We rent rehabilitation equipment to clinics, where each unit sees several patients and therapists a day.
We need a powered lower-body walking exoskeleton that gets patients standing and walking again after a stroke or spinal injury.

1. Volume: 80 a year.
2. Wearers: up to 100 kg; hip to knee 400 to 470 mm, knee to ankle 350 to 450 mm; waist 950 to 1,100 mm; hips up to 390 mm wide, adjustable inward by 80 mm in all. One therapist refits it with ordinary hand tools.
3. Weight: 27 kg with batteries, carried to the floor by the machine and not by the wearer.
4. Movement: hip from 15° back to 110° forward, knee from straight to 105°, both at 150°/s. For rising from a chair, with both joints at right angles, each leg gives 80 N m at the hip and 120 N m at the knee. The wearer helps with his arms.
5. Ankle support, as the shin leans forward, can be set over a range of at least 2.5 to 1.
6. Patients slide across sideways from a wheelchair while the unit sits on an ordinary chair.
7. It walks between parallel bars 700 mm apart at hip height, with room for the hands.
8. A therapist walks behind, steadies the wearer and changes settings on the move.
9. If power fails or the stop is pressed, the knees hold a standing wearer. Staff can free them without power.
10. Moving joints must not trap fingers. We will submit it to IEC 80601-2-78.
11. Power: 48 V and one hour of walking. Batteries are changed without tools and without shutting down.
12. Indoor use, wiped with disinfectant. Our depot replaces the torso harness and any cable that flexes in walking, with hand tools.
13. The maker is a precision machine shop that also does assembly. It can't tool up with moulds or dies for this product.

**Design reasoning**

## What sets the sizes

Three cases govern:

- **Rising:** 120 N m at the knee and 80 N m at the hip, near 90°.
- **Single stance:** 1,290 N, from wearer and machine, at the ball of the foot, 105 mm ahead of the ankle, bends the shank with 135 N m.
- **A sideways shove:** I take 260 N at the sole. On the longest leg that is 1,011 mm below the swing-out hinge, so 263 N m.

The machine stands on its own footplates. Its load path runs down the outside of each leg: back unit, hip drive, thigh telescope, knee drive, shank telescope, sprung ankle.

## Choices weighed

| Question | Chosen | Rejected, and why |
|---|---|---|
| Joint drive | Ball screw along trunk or thigh, two rods, crank | Motor and reducer on the pivot: about 100 mm thick. With hips set wide, that leaves 32 mm a side for hands between the bars, against 63 mm |
| Screw to joint | Rods | Rope on a pulley: 3.7 kN wants roughly 6 mm rope, which a 33 mm radius would bend at 11 diameters. It would not last |
| Ankle | Springs | Two more drives: motor, screw and guide alone add 0.75 kg each, and mass is already the hardest target |
| Transfer | Leg swings out 60° on a latched hinge | Detachable leg: it must be lifted off and unplugged for each patient |
| Telescope rods | Steel tube 20 × 2.5 mm | Aluminium of the same size: 135 N m over 537 mm³ gives 251 MPa at every step, too much for its fatigue life |

## One drive, two cranks

All four drives share frame, screw, guide, carriage and motor. Plates, links, rods, rotor shafts, guards and caps differ, and the knees add a brake. The motor gives 0.55 N m continuously at up to 4,000 rpm, and the screw has a 2 mm lead. At 90° the carriage moves 31.8 mm per radian at the hip and 38.1 mm at the knee, which gears them 100:1 and 120:1.

| | Hip | Knee |
|---|---|---|
| Needed at 90° | 80 N m | 120 N m |
| Peak given, at 90% efficiency | 1.05 × 100 × 0.9 = 95 N m | 1.3 × 120 × 0.9 = 140, limited to 135 N m |
| Continuous | 49 N m | 58 N m |
| Slowest top speed in the range | 24,000 / 119 = 201°/s | 24,000 / 134 = 179°/s |
| Screw thrust | 3.0 kN | 3.7 kN |

The screw is rated 10 kN static and 4.5 kN dynamic. At full hip flexion the rods pull the guide sideways with 3.6 kN, against its 5.9 kN static rating. Each pivot runs in two 6904 bearings rated 6 kN. I estimate 4.1 kN on each in rising. The sideways shove acts 1,065 mm below the hip axis on bearings 45 mm apart, which puts 6.2 kN on each hip bearing. That is just over the rating, so the hips need bearings with a higher one, which may widen the drives; the joint is still to be tested.

The price of a crank is leverage that falls toward the ends: 57 N m at 20° of hip extension and 70 N m at a straight knee. Rising needs its torque elsewhere.

Each knee motor has a 1.5 N m spring-applied brake. Through 60:1 at a straight knee it holds 90 N m, and more once the knee bends. A button in the motor cap frees it by hand. The hips have no brake, which saves mass; after a stop, the therapist steadies the trunk by the two handles. A limp wearer could still fold forward and fall, so the hips must get the knees' brake, with a hand release that stays open until the drives are powered again; sprung buttons like the knees' would make four to hold while he is lowered. That costs about 0.5 kg in all and longer motor caps.

## Fitting the wearer

Hip width runs on a self-locking M8 screw, 48 mm a side. It is slow, at 38 turns, but cannot creep. The thigh sets from 388 to 488 mm and the shank from 325 to 475 mm. At full length the tubes still overlap by 63 and 78 mm, and slit collars take up their play.

The swing-out hinge is locked by a T-shaped key behind two steel tines, 25 mm below its pivot. The shove puts 263 / 0.025 / 2 = 5.3 kN on each tine. A quarter turn of a lever frees the leg, once a sprung trigger is pulled.

At the ankle, springs of 80 N/mm at 33 mm and 69 N/mm at 27 mm give 2.4 N m a degree. A third, of 224 N/mm at 38 mm, is brought in by a screw and adds about 5.6 as the shin leans forward.

## Made without moulds or dies

| Family | Material | Process and what it asks |
|---|---|---|
| Side plates, drive frames, links, hip blocks, ankle housings | 7075-T6 | Milled; pockets have cutter-sized corners |
| Back frame, pelvic beam | 6061-T6 | Milled |
| Motor housings, end bells | 6061-T6 | Turned |
| Thigh rods, shank struts | 42CrMo4 | Tube, quenched and tempered, then ground |
| Drive rods | 42CrMo4 | Laser-cut flat, eyes reamed |
| Guards, motor caps, back lid, clips | PA12 | Sintered from powder; vents and screw seats cost no extra step |
| Battery case; its foot and lid | 6063-T6; ABS V0 | Sawn box tube; printed |
| Thigh cuffs; shin shells | 7075-T6; 5052-H32 | Laser-cut, then rolled or bent |
| Leg straps; torso harness | Leather; fabric | Cut from sheet |

Motors, brakes, ball screws, guides, bearings, die springs, cell packs and buckles are bought.

## Power, stop and cables

Two 48 V, 5 Ah packs feed the power board, each through its own fuse and ideal diode. Either can be pulled while the other carries 20 A. The stop button has two contacts. One acts on a transistor switch, the other on a relay, and either cuts the drives and drops the knee brakes.

The hip servo boards sit in the back unit and the knee boards in the thighs. One 11 mm cable per leg arches over the hip and hangs in a loop beside the knee, which feeds the thigh's 100 mm of adjustment. The foot's lead crosses the knee between the plates. It wears there, so it is plugged at both ends.

## Assembly and depot work

1. Fit screw, guide and motor to each frame, then rods, link and inner plate. The outer plate goes on after the guards and before the caps. Its pivot bearing slides, so it lifts off for service.
2. Build feet, thigh slides and back unit separately.
3. Slide the hips into the pelvic beam and pin on the thigh slides. Slide on and clamp the thighs, then the feet, and fit the cuffs.
4. Lay the cables and close split glands round them, so plugs never have to pass a gland.
5. Close the back lid, then fit controller, packs and harness.

A plug in the hip's outer plate opens for greasing the screw.

## Check against the brief

| Need | Verdict |
|---|---|
| 80 a year, no moulds or dies | Met, if a supplier stocks the battery case's 72 × 42 × 1.2 mm tube; if none does, the case must be folded from sheet |
| Several patients a day | Life isn't shown: the screws' takes the mean thrust over a stride, the steel rods' the stress at keyway and pin hole |
| Leg lengths | Met: 388 to 488 mm for 400 to 470, and 325 to 475 for 350 to 450 |
| Hips | Met: 340 to 436 mm between the drives, which clears 390 and gives 96 of travel for 80 |
| Waist | **Missed** for a large wearer: the wrap closes on 920 to 1,160 mm, but the lumbar pad stands too far forward for him |
| Refit by one therapist | To be tested; the clamp nuts are not captive, so it takes a key and a spanner |
| 27 kg | **Missed:** estimated 31.0 kg, about 31.5 kg with hip brakes, and more with the hips' new bearings and finger cover and the moved back unit; the steel telescope rods are part of it. No single piece gives back 4.5 kg or more, so a question to the buyer: is 31.5 kg, plus what those changes add, acceptable, since the floor carries it? |
| 100 kg wearer, weight to the floor | **Missed** at the hip bearings, where a sideways shove puts 6.2 kN on a rating of 6 kN; the rest is to be tested under load |
| Range | Met: hip −20 to 135° for −15 to 110°, knee 0 to 120° for 105° |
| Speed and torque | Met: 179°/s at the slowest place, for 150; 95 and 135 N m, for 80 and 120 |
| Ankle 2.5 to 1 | Met: 2.4 to 8.0 N m a degree, 3.3 to 1 |
| Sideways transfer | To be tested: each leg swings out 60° without tools, but its hip drive stays beside the seat, with tines 85 mm ahead of the hip. Whether enough seat is left in front of them must be worked out; if not, the drive must swing away too |
| Parallel bars | Met: 574 mm at the hips, set widest, leaves 63 mm a side |
| Therapist behind | Met: two handles; controller on a coiled cord |
| Knees hold without power | Met at the knees, standing: bent by 10° under 1,290 N, one needs 52 N m of its 90; **missed** for a limp wearer, who can fold at the unbraked hips and fall; half-risen is to be tested |
| Fingers | **Missed** under the hip, where the gap between the plates stays open; a cover must close it at every angle, which may cost some spare travel. A longer hip shroud alone would run into the hip guard. On the shortest thigh the knee's motor cap also closes on the hip's at full flexion; the hip must stop earlier, while a finger still fits between them |
| IEC 80601-2-78 | To be tested |
| 48 V, one hour | 480 Wh allows a 480 W average; to be tested |
| Battery change | Met: thumb screw, one pack at a time |
| Disinfectant | **Missed** on the torso wrap, whose velour soaks it up, and on the leather straps and foot bindings, which it dries out: all need a wipeable facing, and the wrap then a closure that doesn't grip velour. The rest is to be tested; motor vents are open, so damp cloths only |
| Harness and flexing cables | Met: screwed and plugged |

Two more weak spots. The lumbar pad's face is fixed 61 mm behind the hip axis, which is too little for a large wearer. The back unit must move rearward, with thicker pads for slighter wearers; how far is to be worked out from body measurements, and it adds some mass. Against a chair's backrest it also pushes the wearer forward, so the seat depth left to him must be checked. The relay's footprint must be checked against its data sheet before boards are ordered.

Open points, none of them in the model below yet:

- Release waits for the hips' brakes, bearings, finger cover and earlier stop, for a wipeable wrap with a new closure, wipeable straps and foot bindings, and for the back unit's new place.
- The mass waits for the buyer's answer.

design.py (build123d, millimetres) builds the pieces and their assembly, and ends with product, the parts list, where each made piece names the folder of its shop programs. Part 1 of 5:

FILE: design.py
"""Gait-training exoskeleton: a back unit and two legs, with driven hips and knees and sprung ankles.

The wearer faces -x and his left leg lies at -y. Pieces of a leg are drawn in side view: X to the rear, Y up, Z to his left.
Pieces of a drive are drawn about its ball screw: Y toward the motor, X toward the guide rail.
Pieces of the back unit are drawn from behind, about the hip axis: X to his right, Y up, Z to the rear.
"""
import math
from bisect import bisect
from collections import defaultdict, namedtuple
from functools import cache

from build123d import *


LEFT, RIGHT = 1, -1
SIDES = {LEFT: "left", RIGHT: "right"}
CUT = Mode.SUBTRACT
PITCH = {2.5: 0.45, 3: 0.5, 4: 0.7, 5: 0.8, 6: 1, 8: 1.25}
CLEAR = {2.5: 2.9, 3: 3.4, 4: 4.5, 5: 5.5, 6: 6.6, 8: 9}
LEAD_IN = 0.4
SEAT_FIT, JOURNAL_FIT, PIN_FIT, SHRINK_FIT = 0.01, 0.006, 0.02, 0.05  # interference at a bearing's outer and inner ring, at a pressed pin, and in a warmed socket
SLIDE_FIT, STRUT_FIT = 0.04, 0.03  # play of a rod or tube in its open clamp or bonded socket; interference of the steel strut in its rocker

# Skeleton
LEG_Y, THIGH, SHANK, ANKLE_H = 205, 420, 420, 102
HIP_Z = 933.7
KNUCKLE, ADDUCTION = 54, 3
POSE = {LEFT: (-11, 12, 7.8), RIGHT: (10, 6, -4)}  # hip, knee and ankle flexion
WIDTH_TRAVEL, SWING_OUT, LEG_TURN, ANKLE_SWING = 48, 60, 10, 10
THIGH_TRAVEL, SHANK_TRAVEL = (-32, 68), (-95, 55)  # on the shortest thigh, the knee's motor cap just clears the hip's at full flexion

# A drive: the ball nut's carriage works the joint's crank through two rods
Drive = namedtuple("Drive", "name way tilt offset crank rod bow phase travel motor_at brake stop_at")
HIP = Drive("Hip", way=1, tilt=17, offset=57, crank=37, rod=93, bow=7, phase=22, travel=(-20, 135), motor_at=143, brake=0, stop_at=50)
KNEE = Drive("Knee", way=-1, tilt=8, offset=65, crank=42, rod=147, bow=7, phase=49, travel=(0, 120), motor_at=204, brake=24, stop_at=95)
STOP_OVER, STOP_R, STOP_D, STOP_END_D, STOP_END = 2, 27, 10, 8, 24.5  # the link meets a steel pin so many degrees past each end of its travel
STOP_PAD_H, KNEE_BUFFER_H = 16, 12.5  # the carriage meets its pad at full extension, and the knee's nut its buffer just past full flexion
SCREW_D, SCREW_LEAD, SCREW_END, SCREW_JOURNAL_D, SCREW_TAIL_D, SCREW_TAIL = 14, 2, -168, 10, 8, (24.5, 42)
NUT_D, NUT_H, NUT_THREAD, NUT_PITCH, NUT_NOSE = 26, 24, 22, 1.5, 8
THRUST_D, THRUST_FOOT, THRUST_TOP, THRUST_LIP_D = 26, 3, 19, 21  # 7000 bearing pair
SHIM_ROOM, THRUST_NIP, TAIL_FLOAT = 0.5, 0.03, 1.2  # a shim, peeled to measure, lets the motor housing nip the pair's outer rings; the tail bearing floats on a wave spring
GAP, PLATE_T, PLATE_EDGE, PLATE_POCKET, NOSE_RISE = 21, 5, 1.2, 3, 2  # GAP: from a drive's middle plane to each side plate
SKIN = GAP + PLATE_T
NOSE = SKIN + NOSE_RISE
FRAME_FRONT, FRAME_TOP, SPINE_IN, SPINE_OUT, SPINE_END = -27, 15, 26, 38, -143
FRAME_SCREWS = [(-20, 7.5), (31, 7.5), (31, -68), (31, -118)]
FRAME_DOWEL, SPINE_POCKETS = (32, -24), [(-46, -30), (-86, -73), (-113, -100), (-140, -123)]
FRAME_BOLTS = [(y, z) for y in (-53, -93) for z in (-13, 13)]
RAIL_TOP, RAIL_LENGTH = -6.5, 135
RAIL_SCREWS = [RAIL_TOP - 5 - 25 * k for k in range(6)]  # MGN12 rail
BLOCK_SCREWS, BLOCK_THREAD, BLOCK_HALF = [(y, z) for y in (-10, 10) for z in (-10, 10)], 3.5, 22.7  # MGN12H block
LINK_HALF, CARRIAGE_FRONT, CARRIAGE_BACK, CARRIAGE_END, CARRIAGE_TOP = 13, -14, 13, -25, 14
ROD_Z, ROD_T, ROD_W, EYE_R, PIN_D, BUSH_D, PIN_END, KEEPER_D, KEEPER_T = 13.3, 4, 12, 9, 10, 12, 17.6, 17, 3
PIVOT_D, PIVOT_BOSS, PIVOT_BOSS_D, PIVOT_LIP_D = 23, 18, 43, 27
PIVOT_JOURNAL_D, PIVOT_SEAT_D, PIVOT_SEAT_W = 20, 37, 9  # 6904 bearing
MOTOR_D, STATOR_D, MOTOR_FLOOR, MOTOR_TOP, BELL_FOOT, BELL_TOP = 54, 48, 23, 78, 70, 82
STATOR_FOOT, STATOR_TOP, ROTOR_FOOT, ROTOR_TOP, COUPLING_Y, LEADS_Y, SENSOR_Y, BELL_SCREW_Y = 33, 67, 35, 65, 30, 38, 66, 73.5
MOTOR_SCREWS = [(x, y) for x in (-10, 10) for y in (-17, 17)]
MOTOR_TAPS = MOTOR_SCREWS + [(y, x) for x, y in MOTOR_SCREWS]  # the housing goes on in steps of a quarter turn
BELL_SCREWS, BRAKE_D, BRAKE_SCREW_R, BRAKE_FLAT, LEAD_BUSH_D, LEAD_SLOT, COUPLING_D, COUPLING_PIN_D = (60, 180, 300), 50, 18.5, 3.6, 9.5, 4, 18, 3
ENCODER_SCREW, ENCODER_T, ENCODER_COVER_H, KNEE_PAD_T = 21.5, 1, 7, 4
MAGNET_GAP, ENCODER_RISE = 2.4, {HIP: 0, KNEE: 10}  # the chip hangs under its board, 1.2 from the magnet, in some 50 mT; at the knee, spacers lift both out of the brake's iron
RELEASE_PIVOT, RELEASE_BUTTON, RELEASE_W, RELEASE_FLOOR, RELEASE_TURN, BRAKE_ENCODER_TURN = (23, 6), (27, 37.5), 8, 22, 6, -30  # on the brake: radius and height
ENCODER_TURN = {HIP: -95, KNEE: 65}
CAP_HALF, CAP_WALL, CAP_FOOT, CAP_SCREW = 29, 2.2, {HIP: -44, KNEE: -28}, {HIP: (19, -24), KNEE: (19, -8)}
HIP_CAP_ROWS = [(-37, -22, 26, 28.9, 1.6), (-6, -28, 36, 32, 1.8), (26, -32, 39, 33.5, 2.1), (66, -32, 37, 34, 2.2), (98, -31, 34, 32.5, 2.3)]
KNEE_CAP_ROWS = [(-14, -22, 24, 28, 2), (17, -36, 35, 31.5, 2), (52, -39, 40, 33, 2.2), (110, -37, 37, 32, 2.3), (160, -27, 27, 25, 2.4)]
VENT_W, SEAM_W = 2.4, 0.8
TIE_MOUNT_H, TIE_MOUNTS = 3, {HIP: [(76, 52, 150), (54, 14, 135)], KNEE: [(-46, 56, 0)]}  # on the inner plates: x, y and the way of the wires
FOOT_LEAD_MOUNTS = [(-16, 37, 35), (-33, 78, 0)]  # inside the knee's inner plate

# Hip
BADGE, BADGE_D, SERVICE_PORT, SERVICE_BOSS, BLOCK_EYE = (62, -7), 50, (88, 58), 30, (146, 108)
HIP_GUARD_SCREWS, CHIN_SCREWS = [(26, 30.5), (39, 36)], [(74, -47), (63, -48)]
HIP_LIP, HIP_CHEEK_R, HIP_CHEEK = (10.3, 23.4), (19, 23.3), (71, 212)  # the guard's lip lies 3.8 over the link's drum; its cheeks run round the nose between these angles
HIP_SHROUD_R, HIP_SHROUD_ARC, HIP_SHROUD_SCREWS = 48.8, (-52, -14, 15), [(15, -25), (27.5, -8)]
CLAMP_BAR, CLAMP_HALF, CLAMP_FOOT, CLAMP_POST, CLAMP_TOP = (38, 47), 7, 6, (15.5, 30.5), 76  # the hip motor's lead clamp, about the motor's axis
SLIDE_AT, SLIDE_W, SLIDE_H, TENON, SLIDE_IN, WIDTH_NUT_X = (150, 72), 24, 48, 16, 40, 160
SLIDE_SCREWS = [(x, y) for x in (-6, 6) for y in (-17, 17)]
SLIDE_OUT = LEG_Y - SKIN

# Thigh; the head is drawn about the knuckle, the rest about the knee
TONGUE, NECK, TAIL_END, LATCH_Y, HORN_IN = 11, 18, -12, -25, 15
TINE_IN, TINE_T, TINE_END_D, TINE_PIN_D, TINE_PIN_Y, TINE_TOP = 4.5, 6.45, 12, 6, 24.5, 31
HEAD_W, HEAD_HALF, HEAD_WALL, HEAD_END, HEAD_SOCKET, WIRE_Y = 20, 14, 7, -67, 30, -29
LATCH_KEY_D, LATCH_PIN_D, TRIM_D, TRIM_FOOT, TRIM_NECK, TRIM_HEAD, TRIM_TOP, TRIM_FLATS = 8, 4, 20, 6.6, 15.4, 17, 19.5, 19
STRUT_D, STRUT_BORE, TUBE_D = 20, 15, 26
KEY_W, KEY_DEPTH, SLIT, SLIT_LENGTH = 4.1, 1.5, 2, 32
TICK_PITCH, TICK_W, TICK_DEPTH = 10, 1.5, 0.3
THIGH_ROD, GUIDE_FOOT, GUIDE_TOP, TURN_STOP_Y, COLLAR_H, COLLAR_SCREW = 198, 158, 262, 170, 26, 23
BODY_TOP, BODY_EAR, EAR_HALF, BODY_EDGE, BODY_CLAMP_HALF, BODY_PLUG, BODY_PLUG_D = 230, (31, 205), 9, 4, 16.5, (-2, 65), 12
BODY_SAW, BODY_SAW_D = (56, 214), 100
BODY_SCREWS = [(-19, 62), (-19, 98), (-19, 196)]
KNEE_GUARD_SCREWS = [(-105.5, 32), (-64.5, -21), (-30, -52.5)]
BUMPERS = [(-85, 113, SKIN), (1, -42, NOSE)]
SERVO_AT, SERVO_SIZE, SERVO_SCREWS, BOARD_T = (-44, 156), (34, 88), [(13, -40), (-13, 40)], 1.6
DUCT_X, DUCT_FOOT, DUCT_TOP, DUCT_H = -26, 70, 204, 18
DUCT_SCREWS = [(-41, 82), (-52, 136), (-59, 190)]
LEG_CABLE_D, CLIP_AT, CLIP_TURN = 11, (-75, 169), -18
CUFF_AT, CUFF_CENTRE, CUFF_TILT, CUFF_SCREWS = (-36, 124), -18, 15, [(x, y) for x in (10, 40) for y in (-13, 13)]

# Shank, drawn about the knee
SOCKET_HALF, SOCKET_TOP, SOCKET_FLOOR, SOCKET_END, SOCKET_SCREW, LEAD_Y = 17, -23, -34, -74, -62, -18
CORD_D, CORD_FLANGE, CORD_FLANGE_D, CORD_SCREW = 9, 2, 12, -30.5
SHROUD_R, SHROUD_WALL, SHROUD_SCREWS = 56, 2.5, [(-13, -28), (11, -28)]
TUBE_END, STRUT_TOP, SHIN_Y, SHIN_CLAMP_H, SHIN_EAR, SHIN_SCREWS = -268, -135, -132, 40, 12, [(-30, -11), (-30, 11)]
CALF_IN, STRAP_W, STRAP_T, STRAP_GAP, TAPE_T = 92, 50, 4, 18, 1.2
STITCH_Y, STITCH_W, STITCH_DEPTH = 21, 0.8, 0.3

# Ankle and foot, drawn about the ankle
SOLE_T, TREAD_T, FOOTPLATE_T, FOOT_IN, FOOT_W, BALL, TOE_SPRING, TOE_R = 12, 4, 6, 78, 114, 105, 13, 200
DECK = SOLE_T + FOOTPLATE_T - ANKLE_H
ANKLE_HALF, ANKLE_COVER_T, ROCKER_HALF, ROCKER_FLOOR, ROCKER_TOP, ROCKER_SCREW, ROCKER_LEAD = 14, 5, 13.8, 22, 50, 36, 16
ANKLE_STOP_R, ANKLE_STOP_AT, ANKLE_STOP_D, HEEL_ARM_TOP, LEDGE, LEDGE_PIN, ANKLE_ROOF = 25, -66, 8, -12, (50.7, 59.5), (56.5, 5), 17
ANKLE_SCREWS = [(-34, -77), (-34, -38), (23.4, 21.5), (55, 17), (77, -50), (46, -78)]
FOOT_SCREWS, SENSOR_X, SENSOR_H = (-26, -6, 14, 34), 57, 38
DieSpring = namedtuple("DieSpring", "fitted free rate grams")
SPRING_D, ANKLE_SPRINGS = 25, {"toe": DieSpring(42, 51, 69, 63), "heel": DieSpring(38, 44, 80, 55)}  # ISO 10243; the toe spring is longer, to follow the knob
STIFFENER_AT, STIFFENER_D, STIFFENER_PITCH, STIFFENER_H, STIFFENER_LID, STIFFENER_KEY, STIFFENER_TURNS, STIFFENER_LOCK = (38, 34.8), 24, 1.5, 20, 4, 8, 4.5, 22
STIFFENER_RIM_D, STIFFENER_RIM, STIFFENER_NECK = 25.4, 1, 3.4  # wound right in, its rim lands on the floor of the housing's counterbore
STIFFENER_MOUTH = STIFFENER_AT[1] - STIFFENER_TURNS * STIFFENER_PITCH - STIFFENER_RIM
STIFF_SPRING_D, STIFF_SPRING_FITTED, STIFF_SPRING_FREE = 20, 31.5, 32  # ISO 10243
PLUNGER_D, PLUNGER_HEAD, PLUNGER_CROWN, PLUNGER_ROOT, PLUNGER_GUIDE, PLUNGER_TRAVEL, ANVIL_D, ANVIL_T = 6, 3.5, 16, 0.5, 11, 7.5, 9.5, 2
TOE_SPRING_ARM, TOE_SPRING_TILT, TOE_SPRING_TOP, TOE_ARM, HEEL_SPRING_AT = 27, 35, -5, (9, 21), (33, -24)
BINDING_X, BINDING_T, BINDING_SCREWS, HEEL_SCREWS = 58, 3, [(x, y) for x in (-28, 28) for y in (-28, 28)], [(-70, -12), (-70, 12)]

# Back unit
HARNESS_Z, CASE_FRONT, CASE_REAR, LID_TOP = 76, 80, 132, 156
CASE_HALF, CASE_FOOT, CASE_TOP, LID_FOOT, CASE_WALL, CASE_RIB, CASE_ROOF, CASE_FLOOR, BOARD_Z = 74, 39, 486, 108, 3, 6.5, 3.5, 2.2, 88
BEAM_END, BEAM_WALL, BEAM_COVER_T = 174, 10, 4
BEAM_FLOOR, BEAM_REAR = SLIDE_AT[0] - SLIDE_W / 2, SLIDE_AT[0] + SLIDE_W / 2
BEAM_BOLTS = [(x, SLIDE_AT[1] + y) for x in (-56, 56) for y in (-15, 15)]
BEAM_DOWELS = [(x, SLIDE_AT[1]) for x in (-25, 25)]
BEAM_POCKETS, BEAM_POCKET_H, BEAM_POCKET_DEPTH = [(-146, -78), (-46, -31), (-19, 19), (31, 46), (78, 146)], 40, 4  # lighten the beam's floor from the front
BEAM_COVER_SCREWS = [(x, SLIDE_AT[1] + y) for x in (-165, -100, 0, 100, 165) for y in (-28.5, 28.5)]
HANDLE_X, HANDLE_YS, HANDLE_D, HANDLE_R, HANDLE_RISE = 84, (305, 455), 16, 28, 64
LID_SEATS = [(s * (CASE_HALF - 3.4), y, 90 - 90 * s) for s in SIDES for y in (275, 380, 468)] + [(s * 45, LID_FOOT + 3.4, -90) for s in SIDES]  # x, y and the way out
LID_SCREWS = [(x, y) for x, y, _ in LID_SEATS]
HARNESS_SCREWS = [(x, 106) for x in (-45, 45)]
HARNESS_SLOTS = [(61, 90, 320, 440, 12), (35, 67, 46, 73, 8)]  # lighten the plate between the handle's feet and at its hem: x, y and radius
Gland = namedtuple("Gland", "thread cable at")
GLANDS, BATTERY_PORT, BATTERY_PORT_D = {"Leg": Gland(20, LEG_CABLE_D, (134, 104)), "Motor": Gland(20, 4.5, (160, 117)), "Sensor": Gland(16, 5.5, (187, 110))}, (216, 103.5), 19
POWER_AT, POWER_EDGES, POWER_SCREWS, GAP_PAD = (0, 209), (-50, 50, -87, 75), [(x, y) for x in (-25, 25) for y in (-83, 0, 71)], (-20, 20, -21, 9)
FUSE_HOLDER, FUSE_PEG_D = (24.5, 17.6), 2.4
MAIN_AT, MAIN_SIZE, MAIN_SCREWS = (0, 425), (100, 70), [(x, y) for x in (-46, 46) for y in (-31, 31)]
HIP_SERVO_AT, RESISTOR_AT, RESISTOR_SIZE, RESISTOR_SCREWS, RESISTOR_TAGS = (40, 338), (0, 350, 85), (29, 50), [(-10.7, -19.8), (10.7, 19.8)], -32
BATTERY_AT, BATTERY_W, BATTERY_T, BATTERY_H, BATTERY_WALL, BATTERY_LATCH, BATTERY_TAB = (131, 232, 103.5), 72, 42, 260, 1.2, 276, 6
BATTERY_R, BATTERY_FOOT, BATTERY_SPIGOT, BATTERY_VENT_D, BATTERY_VENT_Y = 6, 3, 7, 8, 48
BATTERY_KEY, CONTACT_H, BLADES, SIGNAL_PINS = 8, 10, [(-6, 0), (5, 90)], [(-1.5, -3), (-1.5, 3)]  # the blades stand in a T: x and turn; the pins are the thermistor's
STOP_AT, SWITCH_AT, SOCKET_AT = (0, 360), (-40, 372), (45, 372)
CRADLE_FOOT, CRADLE_SCREWS, CONTROLLER, CORD_AT = 488, [(10, -22), (10, 22), (30, 0)], (140, 92, 24), (45, -6)
CONTROLLER_SCREWS = [(x, y) for x in (-62, 62) for y in (-38, 38)]
WRAP_Y, WRAP_H, WRAP_T, WRAP_R, WRAP_BACK, WRAP_SIDE, LUMBAR_T, HEM_W, HEM_T = 168, 234, 5, 100, 110, 36, 10, 10, 1
WRAP_SCREWS = [(x, y) for x in (-40, 40) for y in (-85, 85)]
SHOULDER_AT, SHOULDER_T, EYELET_D, CINCH_YS = (102, 464), 5, 7, (-54, 38)


# ---------------------------------------------------------------- features

def polar(r, angle):
    return r * math.cos(math.radians(angle)), r * math.sin(math.radians(angle))


def outline(*corners):
    """A face from its corners (x, y) or (x, y, radius)."""
    points, edges, ends = [Vector(c[0], c[1]) for c in corners], [], []
    for k, corner in enumerate(corners):
        p, radius = points[k], corner[2] if len(corner) > 2 else 0
        a, b = (points[k - 1] - p).normalized(), (points[(k + 1) % len(points)] - p).normalized()
        half = math.radians(a.get_angle(b)) / 2
        back = radius / math.tan(half)
        ends.append((p + a * back, p + (a + b).normalized() * (radius / math.sin(half) - radius) if radius else None, p + b * back))
    for (start, middle, end), following in zip(ends, ends[1:] + ends[:1]):
        if middle is not None:
            edges.append(Edge.make_three_point_arc(start, middle, end))
        if (following[0] - end).length > 1e-6:
            edges.append(Edge.make_line(end, following[0]))
    face = Face(Wire(edges))
    return face if face.normal_at().Z > 0 else -face


def pad(x0, x1, y0, y1, radius=0):
    return outline((x0, y0, radius), (x1, y0, radius), (x1, y1, radius), (x0, y1, radius))


def tile(w, h, radius=0):
    return pad(-w / 2, w / 2, -h / 2, h / 2, radius)


def disc(d, x=0, y=0):
    return Pos(x, y) * Face(Wire.make_circle(d / 2))


def pierced(face, d, centres):
    return face.cut(*(disc(d, *c) for c in centres)).face()


def slab(faces, z0, z1, mode=Mode.ADD, plane=Plane.XY):
    """Extrudes a face, or several, from z0 to z1 over the plane."""
    faces = faces if isinstance(faces, list) else [faces]
    extrude([plane.offset(z0) * f for f in faces], z1 - z0, dir=plane.z_dir, mode=mode)


def spin(profile, places=(Location(),), mode=Mode.ADD):
    """Revolves a profile of (r, z) or (r, z, radius) about the Z of each place."""
    for place in places:
        revolve(place * (Plane.XZ * outline(*profile)), Axis.Z.located(place), mode=mode)


def spot(x, y, z, way=(0, 0, 1)):
    """A place on a face; its Z points out of the face."""
    return Location(Plane((x, y, z), x_dir=(0, 1, 0) if way[0] else (1, 0, 0), z_dir=way))


def spots(centres, z, way=1):
    return [spot(x, y, z, (0, 0, way)) for x, y in centres]


def bore(wall, places):
    spin([(0, wall[0][1]), *wall] + [(0, wall[-1][1])] * (wall[-1][0] > 0), places, CUT)


def plain(d, depth):
    return [(d / 2, 0), (d / 2, -depth)]


def drilled(d, depth):
    return plain(d, depth) + [(0, -depth - 0.182 * d)]


def seat(d, depth):
    return [(d / 2 + LEAD_IN, 0), (d / 2, -LEAD_IN), (d / 2, -depth)]


def tapped(d, depth):
    core = d - PITCH[d]
    return plain(d, depth) + [(core / 2, -depth)] + drilled(core, depth + 3 * PITCH[d])[1:]


def sunk(d, depth):
    """Countersink for ISO 10642."""
    return [(1.12 * d, 0), (CLEAR[d] / 2, CLEAR[d] / 2 - 1.12 * d), (CLEAR[d] / 2, -depth)]


def stepped(wide, deep, d, depth):
    return plain(wide, deep) + [(d / 2, -deep), (d / 2, -depth)]


def sleeve(inner, outer, z0, z1, edge=0):
    """The profile of a ring or pin, with chamfers outside."""
    rim = [(outer / 2 - edge, z0), (outer / 2, z0 + edge), (outer / 2, z1 - edge), (outer / 2 - edge, z1)] if edge else [(outer / 2, z0), (outer / 2, z1)]
    return [(inner / 2, z0), *rim, (inner / 2, z1)]


def rim(builder, way=1):
    """The outer edges of the highest or lowest face."""
    return builder.faces().sort_by(Axis.Z)[-1 if way > 0 else 0].outer_wire().edges()


def hand(side):
    """Turns the piece that is being built into its mirror image for the other side."""
    if side < 0:
        mirror(about=Plane.XY, mode=Mode.REPLACE)


def turned(profile):
    with BuildPart() as piece:
        spin(profile)
    return piece.part


def cut_out(face, thickness):
    with BuildPart() as piece:
        slab(face, 0, thickness)
    return piece.part


ALONG_Y = Plane((0, 0, 0), x_dir=(1, 0, 0), z_dir=(0, 1, 0))
UPRIGHT = Location(ALONG_Y)

# A bent sheet or strap is a row of flats and folds along X. A fold's radius is its inner one; it rises if its angle is positive.
Flat = namedtuple("Flat", "face step")
Fold = namedtuple("Fold", "angle radius width")
Band = namedtuple("Band", "thickness root row")


def run(length, width, end_width=None, shift=0, first=0, last=0, d=0, holes=()):
    """A flat that may taper or lean; first and last round its corners."""
    half = (end_width or width) / 2
    face = outline((0, -width / 2, first), (length, shift - half, last), (length, shift + half, last), (0, width / 2, first))
    return Flat(pierced(face, d, holes) if holes else face, Pos(length, shift))


def curve(angle, radius, width):
    """A flat that turns in its own plane."""
    centre = math.copysign(radius, angle)
    at = [Pos(0, centre) * Rot(0, 0, angle * k / 2) * Pos(0, -centre) for k in range(3)]
    a, b = ([(p * Pos(0, y)).position for p in at] for y in (-width / 2, width / 2))
    return Flat(Face(Wire([Edge.make_three_point_arc(*a), Edge.make_line(a[2], b[2]), Edge.make_three_point_arc(*b[::-1]), Edge.make_line(b[0], a[0])])), at[2])


def fold_centre(fold, thickness):
    return thickness + fold.radius if fold.angle > 0 else -fold.radius


def stations(band):
    """Where each flat and fold begins, and the last one ends, seen from the root flat."""
    at = [Location()]
    for part in band.row:
        if isinstance(part, Flat):
            at.append(at[-1] * part.step)
        else:
            z = fold_centre(part, band.thickness)
            at.append(at[-1] * Pos(0, 0, z) * Rot(0, -part.angle, 0) * Pos(0, 0, -z))
    return [at[band.root].inverse() * p for p in at]


def folded(band):
    with BuildPart() as piece:
        for part, at in zip(band.row, stations(band)):
            if isinstance(part, Flat):
                slab(part.face, 0, band.thickness, plane=Plane(at))
            else:
                axis = Axis((0, 0, fold_centre(part, band.thickness)), (0, -part.angle, 0)).located(at)
                revolve(at * (Plane.YZ * pad(-part.width / 2, part.width / 2, 0, band.thickness)), axis, abs(part.angle))
    return piece.part


def stitched(band):
    """A leather strap with a stitching groove along each edge of its outer face, up to its rounded tip."""
    row = [Fold(p.angle, p.radius + band.thickness - STITCH_DEPTH, STITCH_W) if isinstance(p, Fold) else run(p.step.position.X, STITCH_W) for p in band.row[:-1]]
    groove = folded(Band(2 * STITCH_DEPTH, band.root, row))
    with BuildPart() as piece:
        add(folded(band))
        add([Pos(0, s * STITCH_Y, -STITCH_DEPTH) * groove for s in SIDES], mode=CUT)
    return piece.part


def section(y, x0, x1, half, power):
    """A cap's outline across Y: x0 to x1 long, half to each side; power 2 is an ellipse, more is fuller."""
    full = lambda v: math.copysign(abs(v) ** (2 / power), v)
    points = [Vector((x0 + x1) / 2 + (x1 - x0) / 2 * full(c), y, half * full(s)) for c, s in (polar(1, 180 + 22.5 * k) for k in range(16))]
    return Wire([Edge.make_spline(points, periodic=True)])


def bullet(rows, crown, wall=0.0, foot=None):
    """A smooth solid along Y through rows (y, x0, x1, half, power), with its top edge rounded by crown; with wall, the room inside it."""
    top, ys = rows[-1][0], [r[0] for r in rows]
    rates = [[(v - u) / (b[0] - a[0]) for u, v in zip(a, b)] for a, b in zip(rows, rows[1:])]
    slopes = [rates[0], *([2 * p * q / (p + q) if p * q > 0 else 0 for p, q in zip(a, b)] for a, b in zip(rates, rates[1:])), rates[-1]]

    def at(y, inset):
        k = min(bisect(ys, y), len(rows) - 1) - 1
        h = ys[k + 1] - ys[k]
        t = (y - ys[k]) / h
        r = [(1 + 2 * t) * (1 - t) ** 2 * a + t * (1 - t) ** 2 * h * p + t * t * (3 - 2 * t) * b + t * t * (t - 1) * h * q for a, b, p, q in zip(rows[k], rows[k + 1], slopes[k], slopes[k + 1])]
        return section(y, r[1] + inset, r[2] - inset, r[3] - inset, r[4])

    foot = ys[0] if foot is None else foot
    count = round((top - crown - foot) / 8)
    flank = [at(foot + (top - crown - foot) * k / count, wall) for k in range(count)]
    shoulder = [at(top - crown + rise, crown - out) for out, rise in (polar(crown - wall, angle) for angle in (0, 24, 46, 66, 84))]
    return Solid.make_loft(flank + shoulder)


# ---------------------------------------------------------------- the linkage of a drive

def drive_axes(drive):
    """At the joint, with Y along the ball screw and X toward it."""
    return Rot(0, 0, -drive.way * drive.tilt) * Rot(0, 0 if drive.way > 0 else 180, 0)


def drive_place(drive):
    return drive_axes(drive) * Pos(drive.offset, drive.motor_at)


def side_view(drive, x, y):
    """A point of a drive in its limb's side view."""
    p = (drive_place(drive) * Pos(x, y)).position
    return p.X, p.Y


def linkage(drive, flexion):
    """Where the carriage stands on the screw, and the way its rods point."""
    u, v = polar(drive.crank, drive.phase - flexion)
    rise = math.sqrt(drive.rod ** 2 - (drive.offset - u) ** 2)
    return v + rise - drive.motor_at, math.degrees(math.atan2(-rise, u - drive.offset))


def crank_pin(drive):
    p = (drive_axes(drive) * Pos(*polar(drive.crank, drive.phase))).position
    return p.X, p.Y


def stop_pin(drive):
    return polar(STOP_R, drive.stop_at)


# ---------------------------------------------------------------- pieces that all four drives share

@cache
def make_drive_frame():
    with BuildPart() as piece:
        slab(outline((FRAME_FRONT, 0, 2), (SPINE_IN, 0, 6.5), (SPINE_IN, SPINE_END, 2), (SPINE_OUT, SPINE_END, 2), (SPINE_OUT, FRAME_TOP, 2), (FRAME_FRONT, FRAME_TOP, 2)), -GAP, GAP)
        bore(seat(THRUST_D - SEAT_FIT, FRAME_TOP - THRUST_FOOT) + [(THRUST_LIP_D / 2, THRUST_FOOT - FRAME_TOP), (THRUST_LIP_D / 2, -FRAME_TOP)], [spot(0, FRAME_TOP, 0, (0, 1, 0))])
        for s in SIDES:
            slab([pad(SPINE_IN + 2.5, SPINE_OUT - 2.5, *ends, 3.2) for ends in SPINE_POCKETS], s * 7, s * GAP, CUT)
        bore(plain(CLEAR[4], FRAME_TOP), [spot(x, FRAME_TOP, z, (0, 1, 0)) for x, z in MOTOR_SCREWS])
        bore(tapped(4, 8), spots(FRAME_SCREWS, GAP) + spots(FRAME_SCREWS, -GAP, -1))
        bore(seat(6 - PIN_FIT, 2 * GAP), spots([FRAME_DOWEL], GAP))
        bore(tapped(3, 7.5), [spot(SPINE_IN, y, 0, (-1, 0, 0)) for y in RAIL_SCREWS[1:]])
        bore(plain(3, SPINE_OUT - SPINE_IN), [spot(SPINE_OUT, RAIL_SCREWS[0], 0, (1, 0, 0))])
        bore(stepped(9.5, 5, CLEAR[5], SPINE_OUT - SPINE_IN), [spot(SPINE_IN, y, z, (-1, 0, 0)) for y, z in FRAME_BOLTS])
    return piece.part


@cache
def make_carriage():
    with BuildPart() as piece:
        slab(pad(CARRIAGE_FRONT, CARRIAGE_BACK, CARRIAGE_END, CARRIAGE_TOP, 1), -LINK_HALF, LINK_HALF)
        spin(sleeve(0, PIN_D - 0.02, -PIN_END, PIN_END, 0.3))
        bore(plain(5, PIN_END), [spot(0, 0, PIN_END), spot(0, 0, -PIN_END, (0, 0, -1))])
        bore(stepped(NUT_THREAD, NUT_NOSE + 2.3, NUT_THREAD - NUT_PITCH, 12.5) + [(7.5, -12.5), (7.5, CARRIAGE_END - CARRIAGE_TOP)], [spot(0, CARRIAGE_END, 0, (0, -1, 0))])  # M22 x 1.5 for the ball nut
        bore(plain(CLEAR[3], CARRIAGE_BACK - CARRIAGE_FRONT), [spot(CARRIAGE_FRONT, y, z, (-1, 0, 0)) for y, z in BLOCK_SCREWS])
    return piece.part


@cache
def make_rod(drive):
    """Bowed, to clear the pivot shaft at full flexion."""
    with BuildPart() as piece:
        with BuildSketch():
            SlotArc(Edge.make_three_point_arc((0, 0), (drive.rod / 2, drive.bow), (drive.rod, 0)), ROD_W)
            with Locations((0, 0), (drive.rod, 0)):
                Circle(EYE_R)
            fillet(vertices().filter_by_position(Axis.X, 1, drive.rod - 1), 8)
            with Locations((0, 0), (drive.rod, 0)):
                Circle(BUSH_D / 2, mode=CUT)
        extrude(amount=ROD_T)
    return piece.part


ROD_KEEPER = [(CLEAR[5] / 2, 0), *sleeve(0, KEEPER_D, 0, KEEPER_T, 0.4)[1:-1], *((r, KEEPER_T + z) for r, z in sunk(5, KEEPER_T)[:2])]


@cache
def make_rod_keeper():
    """Wider than a rod's bore."""
    return turned(ROD_KEEPER)


MOTOR_HOUSING = [(THRUST_LIP_D / 2, THRUST_TOP + SHIM_ROOM), (THRUST_D / 2, THRUST_TOP + SHIM_ROOM), (THRUST_D / 2, FRAME_TOP + LEAD_IN), (THRUST_D / 2 + LEAD_IN, FRAME_TOP), *sleeve(0, MOTOR_D, FRAME_TOP, MOTOR_TOP, 0.5)[1:-1],
                 (STATOR_D / 2 + 0.5, MOTOR_TOP), (STATOR_D / 2, MOTOR_TOP - 0.5), (STATOR_D / 2, STATOR_FOOT), (22.5, STATOR_FOOT), (22.5, MOTOR_FLOOR), (THRUST_LIP_D / 2, MOTOR_FLOOR)]
COUPLING_WAYS = [Rot(0, 0, angle) * spot(MOTOR_D / 2, 0, COUPLING_Y, (1, 0, 0)) for angle in (90, 180, 270)]  # to the rotor's cross pin and set screw
CLAMP_SCREWS = [spot(MOTOR_D / 2, 0, z, (1, 0, 0)) for z in (19.5, 26.5)]
CLAMP_JAW_SCREWS = [spot(sum(CLAMP_BAR) / 2, CLAMP_HALF - 1, z, (0, 1, 0)) for z in (LEADS_Y + 7, SENSOR_Y - 7)]
CLAMP_GRIPS = {LEADS_Y: 4.2, SENSOR_Y: 6}  # a little under the sleeves of the phase leads and of the sensor loom


def bell_screws(radius):
    return [Rot(0, 0, angle) * spot(radius, 0, BELL_SCREW_Y, (1, 0, 0)) for angle in BELL_SCREWS]


@cache
def make_motor_housing():
    with BuildPart() as piece:
        spin(MOTOR_HOUSING)
        bore(plain(4, MOTOR_FLOOR - FRAME_TOP), spots(MOTOR_TAPS, FRAME_TOP, -1))
        bore(sunk(3, 3.5), bell_screws(MOTOR_D / 2))
        bore(plain(LEAD_BUSH_D, 5), [spot(MOTOR_D / 2, 0, LEADS_Y, (1, 0, 0))])  # the winding's leads
        slot(LEADS_Y, MOTOR_TOP + LEAD_SLOT, LEAD_SLOT, 4, MOTOR_D / 2)  # they slide down it as the stator goes in
        bore(plain(5, 6), COUPLING_WAYS)
        bore(tapped(3, 6), CLAMP_SCREWS)
    return piece.part


def clamp_grips():
    slab([disc(d, 0, z) for z, d in CLAMP_GRIPS.items()], CLAMP_BAR[0] - 1, CLAMP_BAR[1] + 1, CUT, Plane.YZ)


@cache
def make_lead_clamp():
    """Stands on a hip's motor housing, out through the cap's slot, and takes the pull of both looms off winding and plug."""
    (inner, outer), (low, high) = CLAMP_BAR, CLAMP_POST
    with BuildPart() as piece:
        slab(pad(20, outer, -CLAMP_HALF, CLAMP_HALF, 2).cut(disc(MOTOR_D)).face(), low, high)
        slab(pad(inner, outer, -CLAMP_HALF, 0), high, CLAMP_TOP)
        clamp_grips()
        bore([(3, outer), (3, CLAMP_FOOT), (CLEAR[3] / 2, CLAMP_FOOT), (CLEAR[3] / 2, -2)], CLAMP_SCREWS)
        bore(plain(2.3, 2 * CLAMP_HALF), CLAMP_JAW_SCREWS)
    return piece.part


@cache
def make_lead_clamp_jaw():
    with BuildPart() as piece:
        slab(pad(*CLAMP_BAR, 0, CLAMP_HALF - 1), CLAMP_POST[1] + 0.3, CLAMP_TOP)
        clamp_grips()
        bore(plain(3.2, CLAMP_HALF), CLAMP_JAW_SCREWS)
    return piece.part


TAIL_SEAT_R, TAIL_JOURNAL_R, PIVOT_JOURNAL_R = (16 + SEAT_FIT) / 2, (8 + JOURNAL_FIT) / 2, (PIVOT_JOURNAL_D + JOURNAL_FIT) / 2  # 688 and 6904 bearings
BRAKE_SCREWS = [polar(BRAKE_SCREW_R, angle + 60) for angle in BELL_SCREWS]
TAIL_FLOOR = BELL_FOOT + 5 + TAIL_FLOAT
END_BELL = [(6, TAIL_FLOOR), (TAIL_SEAT_R, TAIL_FLOOR), (TAIL_SEAT_R, BELL_FOOT + 0.4), (8.4, BELL_FOOT), (STATOR_D / 2 - 0.52, BELL_FOOT), (STATOR_D / 2 - 0.02, BELL_FOOT + 0.5), (STATOR_D / 2 - 0.02, MOTOR_TOP),
            (MOTOR_D / 2, MOTOR_TOP), (MOTOR_D / 2, BELL_TOP - 0.5), (MOTOR_D / 2 - 0.5, BELL_TOP), (6, BELL_TOP)]


@cache
def make_end_bell():
    with BuildPart() as piece:
        spin(END_BELL)
        bore(plain(3, BELL_TOP - BELL_FOOT), spots([(0, -ENCODER_SCREW), (0, ENCODER_SCREW)], BELL_TOP))
        bore(plain(3, BELL_TOP - BELL_FOOT), spots(BRAKE_SCREWS, BELL_TOP))
        bore(tapped(3, 6), bell_screws(STATOR_D / 2))
    return piece.part


def encoder_height(drive):
    return BELL_TOP + drive.brake + ENCODER_RISE[drive]


def rotor_shaft(drive):
    """Bored for the ball screw's tail at one end, and for the encoder's magnet at the other."""
    end, foot, floor, r, hub = encoder_height(drive) - MAGNET_GAP, SCREW_TAIL[0] + 0.5, SCREW_TAIL[1] + 2, SCREW_TAIL_D / 2, COUPLING_D / 2
    return [(0, floor + 1.5), (r, floor), (r, foot + LEAD_IN), (r + LEAD_IN, foot), (hub - 0.5, foot), (hub, foot + 0.5), (hub, ROTOR_FOOT),
            (6.98, ROTOR_FOOT), (6.98, ROTOR_TOP + 1), (6.5, ROTOR_TOP + 1.5), (5.2, ROTOR_TOP + 1.5), (5.2, BELL_FOOT),
            (TAIL_JOURNAL_R, BELL_FOOT), (TAIL_JOURNAL_R, end - 0.3), (3.7, end), (3.05, end), (3.05, end - 2.5), (0, end - 2.5)]


COUPLING_SCREW, COUPLING_PIN = spot(-COUPLING_D / 2, 0, COUPLING_Y, (-1, 0, 0)), spot(0, COUPLING_D / 2, COUPLING_Y, (0, 1, 0))


@cache
def make_rotor_shaft(drive):
    with BuildPart() as piece:
        spin(rotor_shaft(drive))
        bore(plain(4, COUPLING_D / 2), [COUPLING_SCREW])
        bore(plain(COUPLING_PIN_D, COUPLING_D), [COUPLING_PIN])
        if drive.brake:  # flat for the brake's hub
            slab(pad(-5, -BRAKE_FLAT, -4, 4), BELL_TOP, encoder_height(drive), CUT)
    return piece.part


PIVOT_END, PIVOT_FOOT, MAGNET_END, PIVOT_SPIGOT_D = PIVOT_BOSS + PIVOT_SEAT_W - 0.2, 0.6 - NOSE, MAGNET_GAP - NOSE, 12
PIVOT_SHAFT = [(0, MAGNET_END + 2.5), (3.05, MAGNET_END + 2.5), (3.05, MAGNET_END), (PIVOT_SPIGOT_D / 2, MAGNET_END), (PIVOT_SPIGOT_D / 2, PIVOT_FOOT),
               (PIVOT_JOURNAL_R - 0.5, PIVOT_FOOT), (PIVOT_JOURNAL_R, PIVOT_FOOT + 0.5), (PIVOT_JOURNAL_R, -PIVOT_BOSS),
               *sleeve(0, PIVOT_D + SHRINK_FIT, -PIVOT_BOSS, PIVOT_BOSS, 0.4)[1:-1], (PIVOT_JOURNAL_R - 0.01, PIVOT_BOSS), (PIVOT_JOURNAL_R - 0.01, PIVOT_END - 0.5), (PIVOT_JOURNAL_R - 0.5, PIVOT_END),
               (PIVOT_SPIGOT_D / 2, PIVOT_END), (PIVOT_SPIGOT_D / 2, PIVOT_END - 2.5), (0, PIVOT_END - 2.5)]


@cache
def make_pivot_shaft():
    """Of aluminium, which leaves the field of the encoder's magnet alone."""
    with BuildPart() as piece:
        spin(PIVOT_SHAFT)
        bore(tapped(5, 12), [spot(0, 0, PIVOT_END)])
    return piece.part


STOP_PIN = [*sleeve(0, STOP_END_D - 0.02, -STOP_END, STOP_END, 0.4)[:3], (STOP_END_D / 2 - 0.01, -GAP), (STOP_D / 2, -GAP), (STOP_D / 2, GAP), (STOP_END_D / 2 - 0.01, GAP),
            *sleeve(0, STOP_END_D - 0.02, -STOP_END, STOP_END, 0.4)[3:]]


@cache
def make_stop_pin():
    """Stands in both side plates; 135 N m on the link bend it with 430 MPa."""
    with BuildPart() as piece:
        spin(STOP_PIN)
        bore(tapped(3, 7.5), [spot(0, 0, STOP_END), spot(0, 0, -STOP_END, (0, 0, -1))])
    return piece.part


CRANK_PIN = sleeve(0, PIN_D - 0.02, -PIN_END, PIN_END, 0.4)
CRANK_BORE = PIN_D - 0.06


@cache
def make_crank_pin():
    with BuildPart() as piece:
        spin(CRANK_PIN)
        bore(tapped(5, 9), [spot(0, 0, PIN_END), spot(0, 0, -PIN_END, (0, 0, -1))])
    return piece.part


PIVOT_CAP_TOP = {HIP: NOSE + 1, KNEE: NOSE + 3}


def pivot_cap(drive):
    top, ring, r, spigot = PIVOT_CAP_TOP[drive], PIVOT_BOSS + PIVOT_SEAT_W, PIVOT_LIP_D / 2 - 1, PIVOT_SPIGOT_D / 2 - 0.05
    brim = [(r, top - 0.4), (r - 0.4, top)] if drive is HIP else [(r, NOSE + 0.5), (16, NOSE + 0.5), (16, top - 1), (15, top)]
    return [(spigot, PIVOT_END - 2.3), (spigot, ring), (r, ring), *brim, *((x, top + z) for x, z in sunk(5, top - PIVOT_END + 2.3))]


@cache
def make_pivot_cap(drive):
    return turned(pivot_cap(drive))


ENCODER_HOLES = [(-ENCODER_SCREW, 0), (ENCODER_SCREW, 0)]


@cache
def make_encoder_board():
    return cut_out(pierced(outline((-25, -3.5, 2), (-12, -10, 2), (12, -10, 2), (25, -3.5, 2), (25, 3.5, 2), (8, 13, 2), (-8, 13, 2), (-25, 3.5, 2)), 3.2, ENCODER_HOLES), ENCODER_T)


ENCODER_COVER = outline((-27.5, -7, 8), (-14, -17, 12), (14, -17, 12), (27.5, -7, 8), (27.5, 7, 8), (14, 20, 12), (-14, 20, 12), (-27.5, 7, 8))


@cache
def make_encoder_cover():
    with BuildPart() as piece:
        slab(ENCODER_COVER, 0, ENCODER_COVER_H)
        fillet(rim(piece), 2)
        slab(Face(ENCODER_COVER.outer_wire().offset_2d(-2)), 0, ENCODER_T, CUT)
        slab(pad(-13.5, 13.5, -12, 16, 4), 0, ENCODER_COVER_H - 1.2, CUT)
        slab(pad(-6.5, 6.5, 0, 25), 0, 5.2, CUT)
        bore(sunk(3, ENCODER_COVER_H), spots(ENCODER_HOLES, ENCODER_COVER_H))
    return piece.part


@cache
def make_knee_pad():
    """Lies on the encoder's cover, beside the wearer's knee."""
    return cut_out(pierced(Pos(0, 1.5) * tile(64, 44, 20), 7, ENCODER_HOLES), KNEE_PAD_T)


@cache
def make_servo_board():
    return cut_out(pierced(tile(*SERVO_SIZE, 2), 3.2, SERVO_SCREWS), BOARD_T)


# ---------------------------------------------------------------- side plates, guards and motor caps

def side_plate(piece, drive, face, edge, raised, pocket, guard_screws, outer):
    """What every side plate has: a raised nose for the pivot bearing and the stop pin, a pocket inside, and the holes for frame, guards and cap."""
    slab(face, GAP, NOSE)
    chamfer(rim(piece), NOSE_RISE + edge)
    slab(tile(600, 600).cut(*raised).face(), SKIN, NOSE, CUT)
    slab(pocket, GAP, GAP + PLATE_POCKET, CUT)
    slab(disc(PIVOT_BOSS_D), PIVOT_BOSS, GAP)
    bore(seat(PIVOT_SEAT_D - SEAT_FIT, PIVOT_SEAT_W) + [(PIVOT_LIP_D / 2, -PIVOT_SEAT_W), (PIVOT_LIP_D / 2, PIVOT_BOSS - NOSE)], [spot(0, 0, PIVOT_BOSS, (0, 0, -1))])
    bore(sunk(4, PLATE_T), spots([side_view(drive, *p) for p in FRAME_SCREWS], SKIN))
    bore(seat(6.05, 4.2), spots([side_view(drive, *FRAME_DOWEL)], GAP, -1))
    bore(seat(STOP_END_D, STOP_END - GAP + 0.5), spots([stop_pin(drive)], GAP, -1))
    bore(sunk(3, NOSE - GAP), spots([stop_pin(drive)], NOSE))
    bore(plain(3, PLATE_T), spots([side_view(drive, *CAP_SCREW[drive])], SKIN))
    bore(stepped(4.4, NOSE_RISE + 2, 2.4, NOSE - GAP), spots(guard_screws, NOSE))
    if not outer:
        bore(plain(3, NOSE - GAP + 0.01), [Rot(0, 0, ENCODER_TURN[drive]) * p for p in spots(ENCODER_HOLES, NOSE)])
        slab([Rot(0, 0, ENCODER_TURN[drive]) * pad(s * 19.8, s * 25, -12, 12) for s in SIDES], PIVOT_BOSS, GAP, CUT)


HIP_BROW, HIP_THROAT = (-37.5, 8.5), (48, 46.5)
HIP_CHIN = [(48, -49.5, 20), (*side_view(HIP, SPINE_OUT, -178), 20)]


@cache
def make_hip_plate(side, outer):
    face = outline((*HIP_BROW, 23.5), (2, -42, 16), *HIP_CHIN, (*side_view(HIP, SPINE_OUT, FRAME_TOP), 4), (*side_view(HIP, FRAME_FRONT, FRAME_TOP), 4), (*HIP_THROAT, 12))
    nose = outline((17, 48), (21.5, 22, 20), (28, 0, 12), (24, -18, 12), (44, -37, 20), (110, -42), (110, -70), (-50, -70), (-50, 48))
    boss = Pos(*SERVICE_PORT) * Rot(0, 0, -HIP.tilt) * tile(SERVICE_BOSS, SERVICE_BOSS + 4, 10)
    pocket = outline(*((*side_view(HIP, x, y), 6.5) for x, y in [(-20, -6), (13, -6), (13, -46), (-3, -52), (-3, -72), (23, -78), (23, -160), (-25, -165), (-29, -130), (-20, -100)]))
    with BuildPart() as piece:
        side_plate(piece, HIP, face, PLATE_EDGE, [nose, boss][:1 + outer], pocket, HIP_GUARD_SCREWS + CHIN_SCREWS, outer)
        if outer:
            slab(disc(BADGE_D + 0.4, *BADGE), SKIN - 0.6, SKIN, CUT)
            bore(plain(16, NOSE - GAP), spots([SERVICE_PORT], NOSE))  # M16 x 1
        hand(side if outer else -side)
    return piece.part

KNEE_FRONT, KNEE_EDGE = SPINE_OUT + 2.5, 2
KNEE_CHIN = [(*side_view(KNEE, KNEE_FRONT, -164), 12), (-86, 8, 20), (-64, -30, 40), (-42, -56, 25)]


@cache
def make_knee_plate(side, outer):
    face = outline((*side_view(KNEE, KNEE_FRONT, FRAME_TOP), 5), *KNEE_CHIN, (22, -63, 24), (25.5, 13.5, 24), (-11, 45, 12), (*side_view(KNEE, -84.6, FRAME_TOP), 5))
    lobe = outline((-2, 56), (-24, 22, 30), (-27, -20, 30), (-44, -70), (40, -70), (40, 56))
    pocket = outline(*((x, y, 6.5) for x, y in [(-112, 180), (-85, 184), (-85, 152), (-63, 148), (-63, 104), (-49, 98), (-49, 72), (-29, 64), (-29, -12), (-14, -30), (-14, -48), (-38, -44), (-56, -16), (-80, 16), (-95, 40)]))
    with BuildPart() as piece:
        side_plate(piece, KNEE, face, KNEE_EDGE if outer else PLATE_EDGE, [lobe], pocket, KNEE_GUARD_SCREWS, outer)
        bore(sunk(4, PLATE_T), spots(BODY_SCREWS, SKIN))
        if outer:
            slab(pad(-46, -29, 150, 190, 7), GAP, SKIN, CUT)  # the leg cable's way to the servo board
            slab(disc(9, *BUMPERS[0][:2]), GAP, SKIN)
            bore(plain(3, NOSE - GAP), spots(DUCT_SCREWS, SKIN) + [spot(*p) for p in BUMPERS] + [CLIP_PLACE * p for p in spots(CLIP_SCREWS, SKIN)])
        else:
            posts = [(SERVO_AT[0] + side * x, SERVO_AT[1] + y) for x, y in SERVO_SCREWS]
            slab([disc(6.5, *p) for p in posts], PIVOT_BOSS, GAP)
            bore(plain(3, SKIN - PIVOT_BOSS), spots(posts, SKIN))
            bore(plain(5, PLATE_T), spots([(CUFF_AT[0] + y, CUFF_AT[1] + x) for x, y in CUFF_SCREWS], SKIN))
            bore(seat(14, PLATE_T), spots([SENSOR_PORT], SKIN))
        hand(side if outer else -side)
    return piece.part


def guard(face, screws):
    """A wall that closes the gap between two side plates."""
    with BuildPart() as piece:
        slab([face] + [disc(7, *p) for p in screws], 0.15 - GAP, GAP - 0.15)
        bore(plain(1.7, 2 * GAP), spots(screws, GAP))
    return piece.part


@cache
def make_hip_guard():
    """Its lip hides the stop pin, and its cheeks fill the nose on both sides of the link's drum: no gap there takes a fingertip."""
    x, y = HIP_LIP
    wall = outline((x, y, 0.5), (11.4, 29.8, 1.5), (48.4, 46.1, 12), side_view(HIP, FRAME_FRONT + 1, -0.3), side_view(HIP, FRAME_FRONT + 4, -0.3), (51, 44, 14), (13.2, 28.1), (x + 1.9, y - 0.4))
    with BuildPart() as piece:
        add(guard(wall, HIP_GUARD_SCREWS))
        for s in SIDES:
            slab([sector(*HIP_CHEEK_R, *HIP_CHEEK), outline((-9.4, 20.6), (7.4, 20.6), (x + 1.5, y), (12, 30))], s * (LINK_HALF + 0.6), s * (GAP - 0.15))
            slab(disc(PIVOT_BOSS_D + 0.6), s * (PIVOT_BOSS - 0.4), s * GAP, CUT)
    return piece.part


@cache
def make_hip_shroud():
    """Turns with the thigh: it fills the notch behind the link, and makes a smooth drum of the crank where this leaves the side plates"""
    half, (first, middle, last), r = GAP - 0.6, HIP_SHROUD_ARC, HIP_SHROUD_R
    with BuildPart() as piece:
        slab(sector(r - 1.6, r, first, middle), -half, half)
        slab(sector(r - 1.6, r, middle, last), 0.5 - LINK_HALF, LINK_HALF - 0.5)
        slab(outline((20.6, -33.5), (20.6, -35.5), polar(r, first), polar(r, first + 3)), -half, half)
        for s in SIDES:
            slab(outline((8, -33.5, 2), (20.6, -35.5), polar(r - 1, first), polar(r - 1, (first + middle) / 2), polar(r - 1, middle), (34, -11), (29, -2), (15, -2), (8, -20)), s * LINK_HALF, s * (PIVOT_BOSS - 0.6))
            slab(sector(PIVOT_BOSS_D / 2 + 3.5, r, first, middle), s * LINK_HALF, s * half)
            slab(disc(2 * EYE_R + 3, *crank_pin(HIP)), s * (LINK_HALF - 0.5), s * half, CUT)
            slab(disc(2 * HIP_CHEEK_R[1] + 1.4), s * (LINK_HALF - 0.5), s * half, CUT)
            slab(disc(11, *HIP_SHROUD_SCREWS[1]), s * (PIVOT_BOSS - 0.6), s * half, CUT)
            bore(sunk(3, 5), spots(HIP_SHROUD_SCREWS, s * (PIVOT_BOSS - 0.6), s))
    return piece.part


@cache
def make_chin_guard():
    return guard(outline((56, -52), (*side_view(HIP, SPINE_OUT - 0.4, -177.5), 20), side_view(HIP, SPINE_OUT - 0.4, SPINE_END - 0.3), side_view(HIP, SPINE_OUT - 4, SPINE_END - 0.3),
                         (*side_view(HIP, SPINE_OUT - 4, -173.5), 17), (57.3, -48.4)), CHIN_SCREWS)


@cache
def make_knee_guard():
    """Its bevelled end lies 1 mm over the shroud."""
    inside = [(-28, -49.6), (-33, -52.8), (-40.4, -52.4, 12), (-60.8, -27.7, 37), (-83, 10.6, 23), (*side_view(KNEE, SPINE_OUT - 1, -161.5), 9), side_view(KNEE, SPINE_OUT + 0.2, SPINE_END - 2), side_view(KNEE, SPINE_OUT + 0.2, FRAME_TOP - 3)]
    return guard(outline(side_view(KNEE, KNEE_FRONT, FRAME_TOP - 3), *KNEE_CHIN, (-30.5, -57.2), (-23.6, -52.8), (-23.3, -52), *inside), KNEE_GUARD_SCREWS)


@cache
def cap_shell(drive):
    """A bullet that grows out of a sleeve over the side plates, with two rows of vents toward +Z and a seam down the sleeve's back."""
    rows, crown, back = (HIP_CAP_ROWS, 10, SPINE_OUT) if drive is HIP else (KNEE_CAP_ROWS, 19, KNEE_FRONT)
    foot = CAP_FOOT[drive]
    if drive is HIP:
        flank = outline((-30, foot, 2), (4, foot - 1, 60), (back + 3, foot + 7, 2), (back + 3, 18, 3), (-12, 18), (-30, 26, 3))
        vents = [(-9 - 1.7 * min(k, 4), 10 * k - 18, 7 + 3.5 * min(k, 4), -8) for k in range(10)] + [(12 + 2 * min(k, 4), 10 * k - 17, 6 + 3.5 * min(k, 4), 20) for k in range(9)] + [(4, 90, 22, 0)]
    else:
        flank = outline((-27, FRAME_TOP + 1), (10, foot, 20), (back + 3, foot, 4), (back + 3, 30, 5), (0, 22))
        vents = [(-22, 48 + 8 * k, 18, -14) for k in range(7)] + [(22, 48 + 8 * k, 22, 6) for k in range(7)] + [(-4, 116 + 7 * k, 26, 0) for k in range(2)]
        inner_vents = [(22, 48 + 8 * k, 22, 6) for k in range(7)] + [(22, 120, 3, 0)] + [(0, 8 + 7 * k, 9, 0) for k in range(2)]
    slits = lambda row: [Pos(x, y) * Rot(0, 0, turn) * tile(length, VENT_W, 1) for x, y, length, turn in row]
    with BuildPart() as piece:
        slab(flank, -CAP_HALF, CAP_HALF)
        slab(pad(-30, back + 3, -CAP_HALF, CAP_HALF, 3), -60, 60, Mode.INTERSECT, ALONG_Y)
        slab(pad(back + 3 - SEAM_W, back + 4, -60, 60), -SEAM_W / 2, SEAM_W / 2, CUT)
        add(bullet(rows, crown))
        slab(pad(FRAME_FRONT - 0.4 if drive is HIP else -60, back + 0.4, -60, FRAME_TOP + 0.4), -SKIN - 0.1, SKIN + 0.1, CUT)
        add(bullet(rows, crown, CAP_WALL, foot=FRAME_TOP + 8), mode=CUT)
        slab(disc(MOTOR_D + 1), -60, FRAME_TOP + 10, CUT, ALONG_Y)
        slab(slits(vents), 8, 40, CUT)
        bore(sunk(3, 4), spots([CAP_SCREW[drive]], CAP_HALF) + spots([CAP_SCREW[drive]], -CAP_HALF, -1))
        if drive is HIP:  # way out for the motor's leads
            slab(pad(-8, 8, -60, BELL_TOP + 8, 7), -40, -20, CUT)
        else:
            slab(pad(-33, -20, -9, 9, 3), 0, FRAME_TOP + 10, CUT, ALONG_Y)
            slab(slits(inner_vents), -40, -8, CUT)
            slab(disc(15, 0, BELL_TOP + RELEASE_BUTTON[1]), 8, 40, CUT)  # the brake's release button lies just under the surface
    return piece.part


@cache
def make_motor_cap(drive, side):
    with BuildPart() as piece:
        add(cap_shell(drive))
        hand(side * drive.way)
    return piece.part


@cache
def make_badge():
    return cut_out(disc(BADGE_D), 1.5)


SERVICE_PLUG = [(0, -PLATE_T), (7.3, -PLATE_T), (8, 0.7 - PLATE_T), (8, -1.6), (7.2, -1.6), (7.2, 0), (11, 0), (11, 1.5), (10, 2.5), (0, 2.5)]
PLUG_KEY = 6


@cache
def make_service_plug():
    """Comes out for greasing the ball screw."""
    with BuildPart() as piece:
        spin(SERVICE_PLUG)
        slab(hexagon(PLUG_KEY), -PLATE_T, 4, CUT)
    return piece.part


@cache
def make_bumper():
    with BuildPart() as piece:
        spin([(0, 0), (15, 0), (15, 4, 4), (7, 9, 10), (0, 9)])
        bore(stepped(6, 5, CLEAR[3], 9), [spot(0, 0, 9)])
    return piece.part


# ---------------------------------------------------------------- hip

@cache
def make_hip_block(side):
    x, y = SLIDE_AT
    face = outline((*side_view(HIP, SPINE_OUT, -103), 2), (166, 12, 16), (175, 55, 40), (173, 96, 20), (162, 122, 8), (*side_view(HIP, SPINE_OUT + 4.5, 13), 3),
                   (*side_view(HIP, SPINE_OUT + 4.5, CAP_FOOT[HIP] + 5), 10.5), (*side_view(HIP, SPINE_OUT, CAP_FOOT[HIP] - 1), 2))
    with BuildPart() as piece:
        slab(face, -SKIN, SKIN)
        chamfer(rim(piece), PLATE_EDGE)
        slab(pad(90, 190, 0, 44), GAP, SKIN, CUT)
        slab([outline((123, 15, 4.5), (162, 15, 10.5), (168, 43, 4.5), (117, 43, 4.5), (112, 27, 4.5), (123, 24, 2)), outline((138, 100, 4.5), (167, 100, 4.5), (159, 118, 4.5), (143, 117, 4.5))], -SKIN, GAP - 3, CUT)
        slab(Pos(x, y) * tile(SLIDE_W - 2, SLIDE_H - 2, 4.5), -SKIN, TENON - SKIN, CUT)
        bore(stepped(8, 4.5, CLEAR[4], 2 * SKIN), spots([(x + u, y + v) for u, v in SLIDE_SCREWS], SKIN))
        bore(stepped(17, 2, 12.1, 2 * SKIN), spots([SLIDE_AT], SKIN))
        bore(plain(8, 2 * SKIN), spots([BLOCK_EYE], SKIN))
        bore(tapped(5, 10.5), [drive_place(HIP) * spot(SPINE_OUT, v, z, (-1, 0, 0)) for v, z in FRAME_BOLTS])
        hand(side)
    return piece.part


@cache
def make_width_slide():
    """Its window ends on the fixed nut both ways."""
    end = SLIDE_OUT + TENON
    with BuildPart() as piece:
        slab(pad(SLIDE_IN, SLIDE_OUT, 0.1 - SLIDE_H / 2, SLIDE_H / 2 - 0.1), 0.1 - SLIDE_W / 2, SLIDE_W / 2 - 0.1)
        chamfer(piece.edges().filter_by(Axis.Z).group_by(Axis.X)[0], 1)
        slab(tile(SLIDE_H - 2.06, SLIDE_W - 2.06, 4.5), SLIDE_OUT, end, plane=Plane.YZ)
        slab([pad(WIDTH_NUT_X - WIDTH_TRAVEL - 10, WIDTH_NUT_X + 10, -10.2, 10.2, 9.5), pad(SLIDE_IN + 8, 94, -15, 15, 7)], -SLIDE_W, SLIDE_W, CUT)
        bore(stepped(17.5, 4.1, CLEAR[8], 30), [spot(end, 0, 0, (1, 0, 0))])
        bore(tapped(4, 10), [spot(end, y, z, (1, 0, 0)) for z, y in SLIDE_SCREWS])
    return piece.part


WIDTH_STEM, WIDTH_THREAD, WIDTH_KEY = 2 * SKIN - TENON, (-91, -22), 5
